Subject: Glass trinket box for the dressing-table range

Hello,

We sell gifts for the bedroom and want to add an eight-sided bevelled-glass trinket box, on small feet, with a hinged lid. It is for rings, chains and keepsakes that people like to look at as well as store. We expect to sell 20,000 a year.

The contents should show from above and from every side, and their undersides should show to someone looking in. Keep the metal slim: no edging wider than 5 mm as seen from the front. It should look gold, like the rest of the range, and keep its colour among perfume, skin oils and a soft cloth.

Inside we need at least 120 mm across the flats and 45 mm of depth. The closed box goes in our stock carton, which leaves 165 x 165 x 80 mm inside its padding. For postage it should weigh no more than 500 g empty. It will hold up to 400 g, and people will pick it up by its sides. A chain 1 mm thick must not slip out when it is shut.

One finger should open the lid, with no more than 1 N at the front edge. It must then stay open by itself, and the empty box must not tip. Dressing tables stand against walls, so the open lid may reach no more than 40 mm behind the body. If someone steadies the box and pushes the open lid's edge with a fingertip, say 5 N, nothing should bend or crack.

We hope to buy it at about 20 dollars, packed.

Regards,
Gift range buyer

---

**What the brief loads**

The contents are a small load: 400 g is 4 N on the floor. When the box is lifted by its sides, the joint between walls and floor carries that too.

The hard case is 5 N on the edge of the open lid. The lid must be over 120 mm deep, while any stop hidden at the hinge sits only a few millimetres from the pin. The hinge therefore sees a large multiple of the push.

**How big, and how thick the glass**

I set 140 mm across the flats of the rims. The top rim takes 3.4 mm a side, which leaves 133.2 mm clear at the mouth. At 150 mm the box would weigh about 500 g, right at the limit.

The walls and lid are 3 mm glass. The glass weighs about 340 g and the metal about 115 g, so the box comes to about 450 g. Walls and lid of 4 mm would add about 95 g and miss the limit.

A 2 mm mirror forms the floor and shows the undersides of the contents.

**Choices that shape the box**

| Question | Options | Choice and reason |
|---|---|---|
| Upright corners | Metal posts, or bare glass edges | Bare edges. Posts add eight pieces a box and hide glass |
| Base | Folded ring with a ledge, or a drawn pan | Pan. It has no seam, covers the mirror's backing and takes the feet |
| Keeping the lid open | Friction hinge, chain, or a stop past upright | Stop. Friction that holds the lid at any angle adds about 0.65 N to the lift, making 1.3 N. A chain hangs in view and needs two more anchorages |
| Open angle | 100° or 110° | 100°. At 110° the lid reaches 54 mm behind the body |
| Feet | Three or four | Four. Three on the octagon's corners bring two tipping edges to 27 mm from the centre; four keep every edge at 51 mm |

**Holding eight panes without posts**

The panes stand edge to edge between two closed brass hoops, which keep them from spreading. The mirror's edge below and the top rim's inner leg above keep them from tipping inward. Clear epoxy beds all the glass.

The base pan's wall is 4.2 mm high and covers 3.65 mm of glass. The top rim is a channel open downward. Its outer band is also 4.2 mm and covers 2.75 mm of glass; its inner leg covers 1.75 mm.

Each pane has a 2 mm edge and a 10 mm bevel, so it thickens away from the edge. The channels of the top rim and the lid frame are therefore 2.6 mm wide inside, and adhesive fills the difference.

**A lid that rests past upright**

The lid weighs about 1.3 N, so lifting its front edge takes half of that, 0.65 N. No catch or spring is needed. At 100° its centre of mass is about 14 mm behind the pin, and its own weight keeps it there.

The stop is part of the hinge. The body leaf turns up behind the barrel in a lip that ends in a flat land, and two heels on the lid leaf come down square on it, 3.95 mm from the pin.

- Force on the stop: 5 N x 141.8 / 3.95 = 180 N.
- Bending of the lip where it leaves the lap: 180 N x 4.6 mm / (53 x 0.9² / 6) = about 115 MPa.
- Bending of the lid leaf's tongue, if the solder behind it gives no help: 180 N x 3.95 mm / (26.4 x 0.9² / 6) = about 200 MPa.
- Heels on the land: 180 N / (2 x 9.4 x 0.9 mm²) = about 11 MPa.
- Pin in double shear: 180 N / (2 x 2.27 mm²) = 40 MPa.

The short lever makes the angle sensitive: 0.1 mm in the land's height turns the lid by 0.1 / 3.95 rad, or 1.5°. At 101.5° the lid still reaches only about 34 mm back.

The body leaf is soldered to the top rim. A T-shaped key on it passes through a window in the rim and lies under the web, so the solder lap can't simply peel.

**Pieces for 20,000 boxes a year**

The price aim favours press tools over hand-soldered framing. The pan, top rim and lid frame share one 0.4 mm strip thickness, and both hinge leaves share 0.9 mm.

| Piece | Material | Process and what it asks |
|---|---|---|
| Base rim | Brass C260, 0.4 mm | Blanked, drawn, trimmed, pierced; rounded corners and lower edge |
| Top rim | Brass C260, 0.4 mm | Notched, bent to a channel, folded; mitres, and punch gaps at the four front corners |
| Lid frame | Brass C260, 0.4 mm | Notched, bent to a channel; half folded on the brake, half round the glass |
| Body leaf, lid leaf | Brass C260, 0.9 mm | Progressive die; bend reliefs and a curl radius of one thickness |
| Hinge pin | Steel C10C, brass plated | Cut, pointed and swelled from wire, then knurled |
| Foot, 4 | Brass C260 | Cold headed in two blows; shoulder and spigot |
| Wall panes, lid pane, mirror | Glass | Bought cut; panes bevelled, walls in matched sets |

The visible brass is polished and lacquered after soldering. Glue faces and bearing surfaces stay bare.

**Heat first, glass last**

1. Stress-relieve the pressed brass for an hour at about 260 °C, which leaves it hard, then solder the feet into the base rim.
2. Close the top rim over the body leaf's key; solder its seam, key and lap in one heat.
3. Solder the lid leaf to the long end of the open lid frame.
4. Wash, polish and lacquer.
5. Slide the lid pane into the frame with adhesive and fold the last four corners round it, cold, then lacquer those corners. The frame's short end is glued under the leaf.
6. Mesh the knuckles and press in the pin, while the top rim is still off the glass.
7. Bed the mirror in the pan, and stand the walls round it against a jig.
8. Lower the top rim and lid onto the walls. The jig sets the height while the adhesive cures.

**Check against the brief**

| Target | Verdict |
|---|---|
| Inside 120 mm across, 45 mm deep | Met: 133.2 mm at the mouth, about 50 mm from mirror to rim |
| Carton 165 x 165 x 80 mm | Met: 140.6 mm wide over the feet, 147.2 mm deep over the stop lip, 68.1 mm high |
| 500 g empty | Met: about 450 g |
| Contents visible, undersides too | Met: glass on all sides and above, mirror below |
| Edging up to 5 mm | Missed with the lid shut: each band is 4.2 mm at most, but top rim and lid frame meet and show 7.6 mm together. The frame's 3.4 mm leaves 1.6 mm, too little for the top rim to hold the glass. Question to the buyer, to be answered before release: may the pair show 7.6 mm? |
| Gold colour that lasts | Brass and lacquer; to be tested |
| 400 g, lifted by the sides | To be tested on the glued base |
| 1 mm chain stays in | Met: 0.6 mm under the lid at the hinge; about 0.5 mm at the corners with the narrowest panes |
| Lift of 1 N, with one finger | Force met: 0.65 N. The front edge is flush and has no tab, so a finger's grip on it is to be tested; if it slips, the frame needs a tab |
| Stays open, empty box stands | Met: the centre of mass stays 26 mm inside the feet's square |
| 40 mm behind the body | Met: 30 mm |
| 5 N on the open lid, box held | To be tested |
| 20 dollars | Not costed: pieces, glass, assembly and packing must be priced before release. Served by stamped strip, shared thicknesses, bare corners and a stop without extra pieces |

The 5 N case has the least margin. I estimate 170 to 240 MPa of bending in the pin, depending on how it beds in its knuckles, against a yield of 280 MPa. If a sample's pin takes a set, it needs 2 mm wire and a larger barrel. The rear pane would probably break at 10 to 15 N. A free box tips at about 0.6 N, long before either.

Other trade-offs and open points:

- The lid frame's corners are thin brass and rely on the glued glass for stiffness.
- The stop can nip whatever lies between the lip and the heels, a fingertip included. The heels need that gap for their swing. A care card in the box warns people to keep fingers off the back of the hinge while the lid opens, but the hazard stays open: the gap needs a guard, which isn't in the model yet, or the hinge another kind of stop.
- The mitres show as fine lines.
- With the stresses that pressing leaves in the brass, window cleaner with ammonia could crack the base rim and drop the floor. The pressed pieces are therefore stress-relieved ahead of soldering. The corners folded later are not, so the care card also rules out ammonia cleaners. A card can't prevent the mistake, so these corners must also be tested in ammonia vapour before release; if they crack, the folded rims need a brass with at most 15% zinc.

The model still has the 7.6 mm pair of bands that the buyer has to decide on, and the unguarded gap at the stop.

design.py (build123d, millimetres) builds the pieces and their assembly, and ends with product, the parts list, where each made piece names the folder of its shop programs. Its other words: bodies: what moves as one, the first standing still; joins: how the copies of a body hold; joints: a tree, each at 0 in the pose drawn; holds_by: the pair that keeps a setting, or hand, or load; stops: copies that meet at the end of a range; order: each copy with the way it comes from, and how far; show: about six seconds of the product at work; set: formed after fitting; carries: the load of its use; yearly: how many are made in a year; spec: the ratings, loads, sizes and flows of such a product.

FILE: design.py
from math import atan, cos, degrees, radians, sin, tan

from build123d import *


# Octagon
SIDES = 8
CORNER = 360 / SIDES
MITRE = tan(radians(CORNER / 2))
APOTHEM = 70
BODY_H = 53

# Top rim and lid frame: notched brass strip, flanged and folded
STRIP = 0.4
STRIP_R = 0.4  # inside radius of flanges and folds
BAND_H = 4.2  # outer face of both rims
CHANNEL_W = 3.4  # over the legs of the top rim
INNER_LEG = 3.2
LID_FLANGE = 3.7
MITRE_GAP = 0.15
RELIEF = 0.2  # the lid frame's mitre notches reach so far into its band
RIM_NOTCH = STRIP + STRIP_R  # those of the top rim end with its rounded edge, so that its band runs closed round the corners
PUNCH_W = 2.2  # gap for the brake's punch in the top rim's inner leg, below the adhesive bed and behind the band
RIM_FOLDS = (2, 5, 3, 4)  # the corners that have it, counted from the left of the hinge: the front four, in the order of folding
SEAM_GAP = 0.1  # both rings close in a butt seam, which a hinge leaf straps

# Base rim: a shallow drawn pan of the same brass
PAN_CORNER = 2
PAN_EDGE = 1.2

# Feet
BALL_D = 8.5
NECK_D = 4
NECK_R = 0.5
SPIGOT_D = 2.5  # locates the foot in the pan and ends flush with its floor
SPIGOT_PLAY = 0.1  # for solder
FOOT_H = 10.2
FOOT_CIRCLE = 71.5
FEET = 4

# Hinge; a leaf's origin is on the pin's axis
LEAF = 0.9
LEAF_R = 0.8
HINGE_L = 53
MIDDLE_L = 26.4
SIDE_PLAY = 0.2
PIN_D = 1.7
PIN_L = 52
PIN_PLAY = 0.1  # in all three knuckles
PIN_CHAMFER = 0.2
KNURL_L = 4  # at the pin's tail
KNURL_BITE = 0.08
CURL = 285
SLOT_W = 0.9  # bend relief
RELIEF_R = 0.4
AXIS_UP = 0.5  # above the top rim
LID_GAP = 0.6  # under the shut lid at the hinge, so that it lands on its front edge
OPEN = 100
SHUT = OPEN + round(degrees(atan(LID_GAP / (2 * APOTHEM))), 2)
END_L = (HINGE_L - MIDDLE_L - SIDE_PLAY) / 2
BORE = PIN_D + PIN_PLAY
KNUCKLE_R = BORE / 2 + LEAF
BACK = LEAF / 2 - KNUCKLE_R  # middle of each leaf where it lies on its ring
BEND_ROOT = -KNUCKLE_R - LEAF_R  # where tongue and key run flat again
SEAM_X = HINGE_L / 2 - END_L  # of the lid frame

# The body leaf's T-shaped key goes through a window of the top rim and lies under its web
KEY_W = 21  # at its neck
KEY_HEAD = HINGE_L - 2 * (END_L + SLOT_W)
KEY_PLAY = 0.1
KEY_TOP = -AXIS_UP - STRIP
KEY_ROOT = KEY_TOP - LEAF - LEAF_R
KEY_FRONT = STRIP + STRIP_R - CHANNEL_W - KNUCKLE_R
WINDOW_H = STRIP + LEAF + LEAF_R

# The lid leaf seats on the frame's top and back; its two heels end over the barrel
PLATE_L = 49
PLATE_UP = LID_GAP + CHANNEL_W - AXIS_UP
PLATE_FRONT = -KNUCKLE_R - LID_FLANGE
PLATE_CORNER = 0.5
HEEL = 1  # past the pin's axis

# Open stop: the body leaf turns up behind the barrel in a lip, and out again in a flat land for the heels
LAP_DOWN = 4  # from the axis to the end of the soldered lap
LAND_W = 2.2
LIP_CORNER = 2
LIP_TURN = 270 - OPEN
STOP_ARM = PLATE_UP + LEAF / 2
LIP_R = LEAF_R + LEAF / 2  # middle of both bends
LIP_L = (BACK + LIP_R) * cos(radians(OPEN)) + LAP_DOWN * sin(radians(OPEN)) - HEEL - LEAF - LEAF_R

GLASS = 3
GLASS_EDGE = 2
BEVEL = 10
ARRIS = 0.3  # both sides of each bevelled edge are eased
BEDDING = 0.15  # clear adhesive between glass and brass
CUT_PLAY = 0.3  # round the mirror and the lid pane
HEADROOM = LEAF + BEDDING  # between the walls and the top rim's web; adhesive fills it
WALL_W = 55.6
WALL_H = BODY_H - 2 * STRIP - HEADROOM - BEDDING
WALL_IN = APOTHEM - CHANNEL_W + STRIP + BEDDING
MIRROR_APOTHEM = WALL_IN - CUT_PLAY
MIRROR_T = 2
PANE_APOTHEM = APOTHEM - STRIP - CUT_PLAY

RIM_Z = FOOT_H + BODY_H
GLASS_Z = FOOT_H + STRIP + BEDDING
AXIS = (0, APOTHEM + KNUCKLE_R, RIM_Z + AXIS_UP)

# Middle lines of the strip as (distance from the centre, height)
BAND = APOTHEM - STRIP / 2
TOP_LINE = [(BAND, -BAND_H), (BAND, -STRIP / 2), (BAND - CHANNEL_W + STRIP, -STRIP / 2), (BAND - CHANNEL_W + STRIP, -INNER_LEG)]
LID_LINE = [(APOTHEM - LID_FLANGE, STRIP / 2), (BAND, STRIP / 2), (BAND, CHANNEL_W - STRIP / 2), (APOTHEM - LID_FLANGE, CHANNEL_W - STRIP / 2)]
FOLD_APOTHEM = APOTHEM - STRIP - STRIP_R
ROOT = STRIP + STRIP_R + RELIEF  # from a flange's outer face to the root of its notch


def octagon(apothem, mode=Mode.ADD):
    return RegularPolygon(apothem, SIDES, major_radius=False, rotation=CORNER / 2, mode=mode)


def bent_section(line, thickness, radius):
    with BuildSketch() as section:
        with BuildLine():
            FilletPolyline(line, radius=radius + thickness / 2)
        trace(line_width=thickness)
    return section.sketch


def half_side(apothem):
    """Half the length of a flange between its mitres."""
    return min(apothem, FOLD_APOTHEM) * MITRE - MITRE_GAP / 2


def folded_ring(line, low, high, seam_x):
    """Eight mitred sides, joined at the corners by the band between low and high."""
    inner = min(y for y, z in line) - STRIP
    with BuildPart() as side:
        with BuildSketch(Plane.YZ):
            add(bent_section(line, STRIP, STRIP_R))
        extrude(amount=APOTHEM, both=True)
        with BuildSketch():
            half = [(half_side(y), y) for y in (inner, FOLD_APOTHEM, APOTHEM + STRIP)]
            Polygon(*half, *[(-x, y) for x, y in reversed(half)], align=None)
        extrude(amount=BODY_H, both=True, mode=Mode.INTERSECT)
    with BuildPart() as ring:
        with BuildSketch(Plane.XY.offset(low)):
            octagon(FOLD_APOTHEM)
            offset(amount=STRIP_R + STRIP)
            offset(octagon(FOLD_APOTHEM, Mode.PRIVATE), amount=STRIP_R, mode=Mode.SUBTRACT)
        extrude(amount=high - low)
        with PolarLocations(0, SIDES):
            add(side.part)
        with Locations((seam_x, APOTHEM)):
            Box(SEAM_GAP, APOTHEM, APOTHEM, mode=Mode.SUBTRACT)
    return ring.part


def pan_body(inset, height):
    """The solid within the pan's outer face, or within a face so far inside it."""
    with BuildPart() as body:
        with BuildSketch(Plane.XY.offset(inset)) as plan:
            octagon(APOTHEM - inset)
            fillet(plan.vertices(), PAN_CORNER - inset)
        extrude(amount=height - inset)
        fillet(body.edges().group_by(Axis.Z)[0], PAN_EDGE - inset)
    return body.part


def foot_places():
    return PolarLocations(FOOT_CIRCLE, FEET, start_angle=CORNER / 2)


def make_base_rim():
    with BuildPart() as pan:
        add(pan_body(0, BAND_H))
        add(pan_body(STRIP, BAND_H), mode=Mode.SUBTRACT)
        with foot_places():
            Hole((SPIGOT_D + SPIGOT_PLAY) / 2)
    return pan.part


def make_top_rim():
    with BuildPart() as rim:
        add(folded_ring(TOP_LINE, -BAND_H, -RIM_NOTCH, 0))
        with Locations((0, FOLD_APOTHEM, -WINDOW_H)):
            Box(KEY_W + 2 * KEY_PLAY, CHANNEL_W, BAND_H, align=(Align.CENTER, Align.MIN, Align.MIN), mode=Mode.SUBTRACT)
        leg_corner = Pos(0, (APOTHEM - CHANNEL_W) / cos(radians(CORNER / 2)), -STRIP - HEADROOM)
        with Locations([Rot(0, 0, (k + 0.5) * CORNER) * leg_corner for k in RIM_FOLDS]):
            Box(PUNCH_W, CHANNEL_W, BAND_H, align=(Align.CENTER, Align.CENTER, Align.MAX), mode=Mode.SUBTRACT)
    return rim.part


def make_lid_frame():
    return folded_ring(LID_LINE, ROOT, CHANNEL_W - ROOT, SEAM_X)


def bevelled_pane(outline):
    """Flat on z = 0 and bevelled on top; outline(inset) sketches the edge."""
    with BuildPart() as pane:
        for z, inset in ((0, ARRIS), (ARRIS, 0), (GLASS_EDGE - ARRIS, 0), (GLASS_EDGE, ARRIS), (GLASS, BEVEL)):
            with BuildSketch(Plane.XY.offset(z)):
                add(outline(inset))
        loft(ruled=True)
    return pane.part


def make_wall_pane():
    return bevelled_pane(lambda inset: Rectangle(WALL_W - 2 * inset, WALL_H - 2 * inset))


def make_lid_pane():
    return bevelled_pane(lambda inset: octagon(PANE_APOTHEM - inset))


def make_mirror():
    with BuildPart() as mirror_glass:
        with BuildSketch():
            octagon(MIRROR_APOTHEM)
        extrude(amount=MIRROR_T)
    return mirror_glass.part


def knuckle(way):
    """A curl that leaves its leaf's back heading up (1) or down (-1)."""
    with BuildSketch() as section:
        with BuildLine():
            CenterArc((0, 0), -BACK, 180, -way * CURL)
        trace(line_width=LEAF)
    return section.sketch


def make_body_leaf():
    key, relief = KEY_TOP - LEAF / 2, KEY_ROOT - SLOT_W / 2
    with BuildPart() as leaf:
        # Lap, stop lip and land
        with BuildSketch(Plane.YZ):
            with BuildLine():
                Line((BACK, relief), (BACK, -LAP_DOWN))
                turn = CenterArc((BACK + LIP_R, -LAP_DOWN), LIP_R, 180, LIP_TURN)
                lip = PolarLine(turn @ 1, LIP_L, LIP_TURN - 90)
                shoulder = JernArc(lip @ 1, lip % 1, LIP_R, -90)
                PolarLine(shoulder @ 1, LAND_W, LIP_TURN - 180)
            trace(line_width=LEAF)
        extrude(amount=HINGE_L / 2, both=True)
        fillet(leaf.faces().sort_by(Axis.Y)[-1].edges().group_by(SortBy.LENGTH)[0], LIP_CORNER)
        # End knuckles
        with BuildSketch(Plane.YZ.offset(-HINGE_L / 2), Plane.YZ.offset(HINGE_L / 2 - END_L)):
            add(knuckle(1))
            with Locations((BACK, -LAP_DOWN / 2)):
                Rectangle(LEAF, LAP_DOWN)
        extrude(amount=END_L)
        # Key and its head
        with BuildSketch(Plane.YZ):
            add(bent_section([(BACK, -LAP_DOWN), (BACK, key), (KEY_FRONT, key)], LEAF, LEAF_R))
        extrude(amount=KEY_W / 2, both=True)
        with Locations((0, KEY_FRONT, key)):
            Box(KEY_HEAD, BEND_ROOT - KEY_FRONT, LEAF, align=(Align.CENTER, Align.MIN, Align.CENTER))
        fillet(leaf.edges().filter_by(Axis.Y).filter_by(lambda edge: abs(edge.center().Z - relief) < KEY_PLAY), RELIEF_R)
    return leaf.part


def lid_plate():
    """The lap and the two heels, with the room for the tongue between them."""
    with BuildSketch() as plate:
        with Locations((0, HEEL)):
            RectangleRounded(PLATE_L, HEEL - PLATE_FRONT, PLATE_CORNER, align=(Align.CENTER, Align.MAX))
        with Locations((0, BEND_ROOT)):
            Rectangle(MIDDLE_L + 2 * SLOT_W, PLATE_L, align=(Align.CENTER, Align.MIN), mode=Mode.SUBTRACT)
            with GridLocations(MIDDLE_L + SLOT_W, 0, 2, 1):
                Circle(SLOT_W / 2, mode=Mode.SUBTRACT)
        fillet(plate.vertices().group_by(Axis.Y)[-1].sort_by(Axis.X)[1:3], PLATE_CORNER)
    return plate.sketch


def make_lid_leaf():
    with BuildPart() as leaf:
        with BuildSketch(Plane.XY.offset(PLATE_UP)):
            add(lid_plate())
        extrude(amount=LEAF)
        with BuildSketch(Plane.YZ):
            add(bent_section([(BACK, 0), (BACK, STOP_ARM), (PLATE_FRONT, STOP_ARM)], LEAF, LEAF_R))
            add(knuckle(-1))
        extrude(amount=MIDDLE_L / 2, both=True)
    return leaf.part


def pin_profile():
    """(radius, height) from tip to tail; the straight knurl is drawn plain."""
    shank, knurl, knurl_z = PIN_D / 2, (BORE + KNURL_BITE) / 2, PIN_L - KNURL_L
    return [(0, 0), (shank - PIN_CHAMFER, 0), (shank, PIN_CHAMFER), (shank, knurl_z - PIN_CHAMFER), (knurl, knurl_z), (knurl, PIN_L), (0, PIN_L)]


def make_hinge_pin():
    with BuildPart() as pin:
        with BuildSketch(Plane.XZ):
            Polygon(*pin_profile(), align=None)
        revolve(axis=Axis.Z)
    return pin.part


def make_foot():
    with BuildPart() as foot:
        with BuildSketch(Plane.XZ) as section:
            with Locations((0, BALL_D / 2)):
                Circle(BALL_D / 2)
                Rectangle(NECK_D, FOOT_H - BALL_D / 2, align=(Align.CENTER, Align.MIN))
            split(bisect_by=Plane.YZ)
            fillet(section.vertices().group_by(Axis.Y)[-2], NECK_R)
        revolve(axis=Axis.Z)
        with BuildSketch(Plane.XY.offset(FOOT_H)):
            Circle(SPIGOT_D / 2)
        extrude(amount=STRIP)
    return foot.part


if __name__ == "__main__":
    wall, foot = make_wall_pane(), make_foot()
    upright = Pos(0, WALL_IN, GLASS_Z + WALL_H / 2) * Rot(-90, 0, 0)
    swung = Pos(AXIS) * Rot(-OPEN, 0, 0)
    lid = swung * Pos(0, -APOTHEM - KNUCKLE_R, LID_GAP - AXIS_UP)
    assembly = Compound(children=[
        Pos(0, 0, FOOT_H) * make_base_rim(),  # Base rim-1
        *[place * foot for place in foot_places()],  # Foot
        Pos(0, 0, GLASS_Z) * make_mirror(),  # Mirror-1
        *[Rot(0, 0, k * CORNER) * upright * wall for k in range(SIDES)],  # Wall pane
        Pos(0, 0, RIM_Z) * make_top_rim(),  # Top rim-1
        Pos(AXIS) * make_body_leaf(),  # Body leaf-1
        Pos(AXIS) * Rot(0, 90, 0) * Pos(0, 0, -PIN_L / 2) * make_hinge_pin(),  # Hinge pin-1
        swung * make_lid_leaf(),  # Lid leaf-1
        lid * make_lid_frame(),  # Lid frame-1
        lid * Pos(0, 0, STRIP + BEDDING) * make_lid_pane(),  # Lid pane-1
    ])

walls = [f"Wall pane-{k + 1}" for k in range(SIDES)]
feet = [f"Foot-{k + 1}" for k in range(FEET)]
lid_axes = Plane(AXIS).rotated((-OPEN, 0, 0))
edge = f"edge {GLASS_EDGE} +0.1/-0.2"
brass = {"material": "brass C260", "finish": "brass"}

product = {
    "name": "Octagonal bevelled glass trinket box",
    "yearly": 20000,
    "pieces": {
        "Base rim": {"folder": "base_rim", **brass},
        "Top rim": {"folder": "top_rim", **brass, "set": True},  # its four rear corners are folded on the gauge, and its ends closed over the key's head
        "Lid frame": {"folder": "lid_frame", **brass, "set": True},  # a finished channel; its four right corners are folded round the pane, cold, and then lacquered
        "Body leaf": {"folder": "body_leaf", **brass},
        "Lid leaf": {"folder": "lid_leaf", **brass},
        "Hinge pin": {"folder": "hinge_pin", "material": "cold-heading steel C10C", "finish": "brass"},
        "Foot": {"folder": "foot", **brass},
        "Wall pane": {"bought": f"bevelled float glass {WALL_W:g} x {WALL_H:g} x {GLASS}, {edge}, cut +0/-0.3 in matched sets", "material": "glass", "finish": "clear"},
        "Lid pane": {"bought": f"bevelled float glass octagon {2 * PANE_APOTHEM:g} x {GLASS}, {edge}", "material": "glass", "finish": "clear"},
        "Mirror": {"bought": f"silvered glass mirror octagon {2 * MIRROR_APOTHEM:g} x {MIRROR_T}", "material": "glass", "finish": "chrome"},  # silvered on its back
    },
    "bodies": {"box": ["Base rim-1"], "lid": ["Lid frame-1", "Lid pane-1", "Lid leaf-1"]},
    "joins": [
        *[[name, "Base rim-1", "solder"] for name in feet],  # all solder is soft, which leaves the brass hard, and comes before any glass
        ["Body leaf-1", "Top rim-1", "solder"],  # in one heat with the rim's seam
        ["Lid leaf-1", "Lid frame-1", "solder"],  # to the open frame's long end; the short end is glued under the right heel with the pane
        ["Mirror-1", "Base rim-1", "glue"],  # all glass is bedded in clear, mirror-safe epoxy
        *[[name, rim, "glue"] for name in walls for rim in ("Base rim-1", "Top rim-1")],
        ["Lid pane-1", "Lid frame-1", "glue"],
        ["Hinge pin-1", "Body leaf-1", "press"],  # it slides through, and only its knurl bites, in the right knuckle
    ],
    "joints": [{"name": "lid", "type": "hinge", "on": "box", "moves": "lid", "at": AXIS, "axis": [-1, 0, 0], "range": [-SHUT, 0], "holds_by": "hand"}],  # its weight holds it at both stops
    "stops": [
        {"joint": "lid", "at": 0, "between": ["Lid leaf-1", "Body leaf-1"]},
        {"joint": "lid", "at": -SHUT, "between": ["Lid frame-1", "Top rim-1"]},
    ],
    "order": [
        {"put": ["Base rim-1"]},
        {"put": feet, "from": [0, 0, -1], "travel": 15},
        {"put": ["Mirror-1"], "from": [0, 0, 1], "travel": 15},
        *[{"put": [name], "from": [0, 0, 1], "travel": 60} for name in walls],  # against an octagonal jig
        {"group": "cover", "steps": [
            {"put": ["Lid frame-1"]},
            {"put": ["Lid leaf-1"], "from": [*lid_axes.z_dir], "travel": 15},
            {"put": ["Lid pane-1"], "path": [[60, 0, 0], [*lid_axes.y_dir * LID_FLANGE], [*lid_axes.z_dir * -15]]},  # slid into the open channel from the right
        ]},
        {"group": "mouth", "steps": [
            {"put": ["Body leaf-1"]},
            {"put": ["Top rim-1"], "path": [[-3, 0, 0], [0, -15, 0]]},
            {"put": ["@cover"], "from": [0, 0, 1], "travel": 15},
            {"put": ["Hinge pin-1"], "from": [1, 0, 0], "travel": 60},  # squeezed home against the barrel's far end
        ]},
        {"put": ["@mouth"], "from": [0, 0, 1], "travel": 15},  # it cures on the jig's posts, which set its height
    ],
    "show": [{"move": {"lid": -SHUT}, "seconds": 2.5}, {"move": {"lid": -SHUT}, "seconds": 1}, {"move": {"lid": 0}, "seconds": 2.5}],
    "carries": [{"on": ["Mirror-1"], "newtons": 5}],
    "spec": {"size": [2 * APOTHEM, None, None], "grams": 450, "loads": [{"joint": "lid", "newtons": 5}]},  # a fingertip on the open lid
}
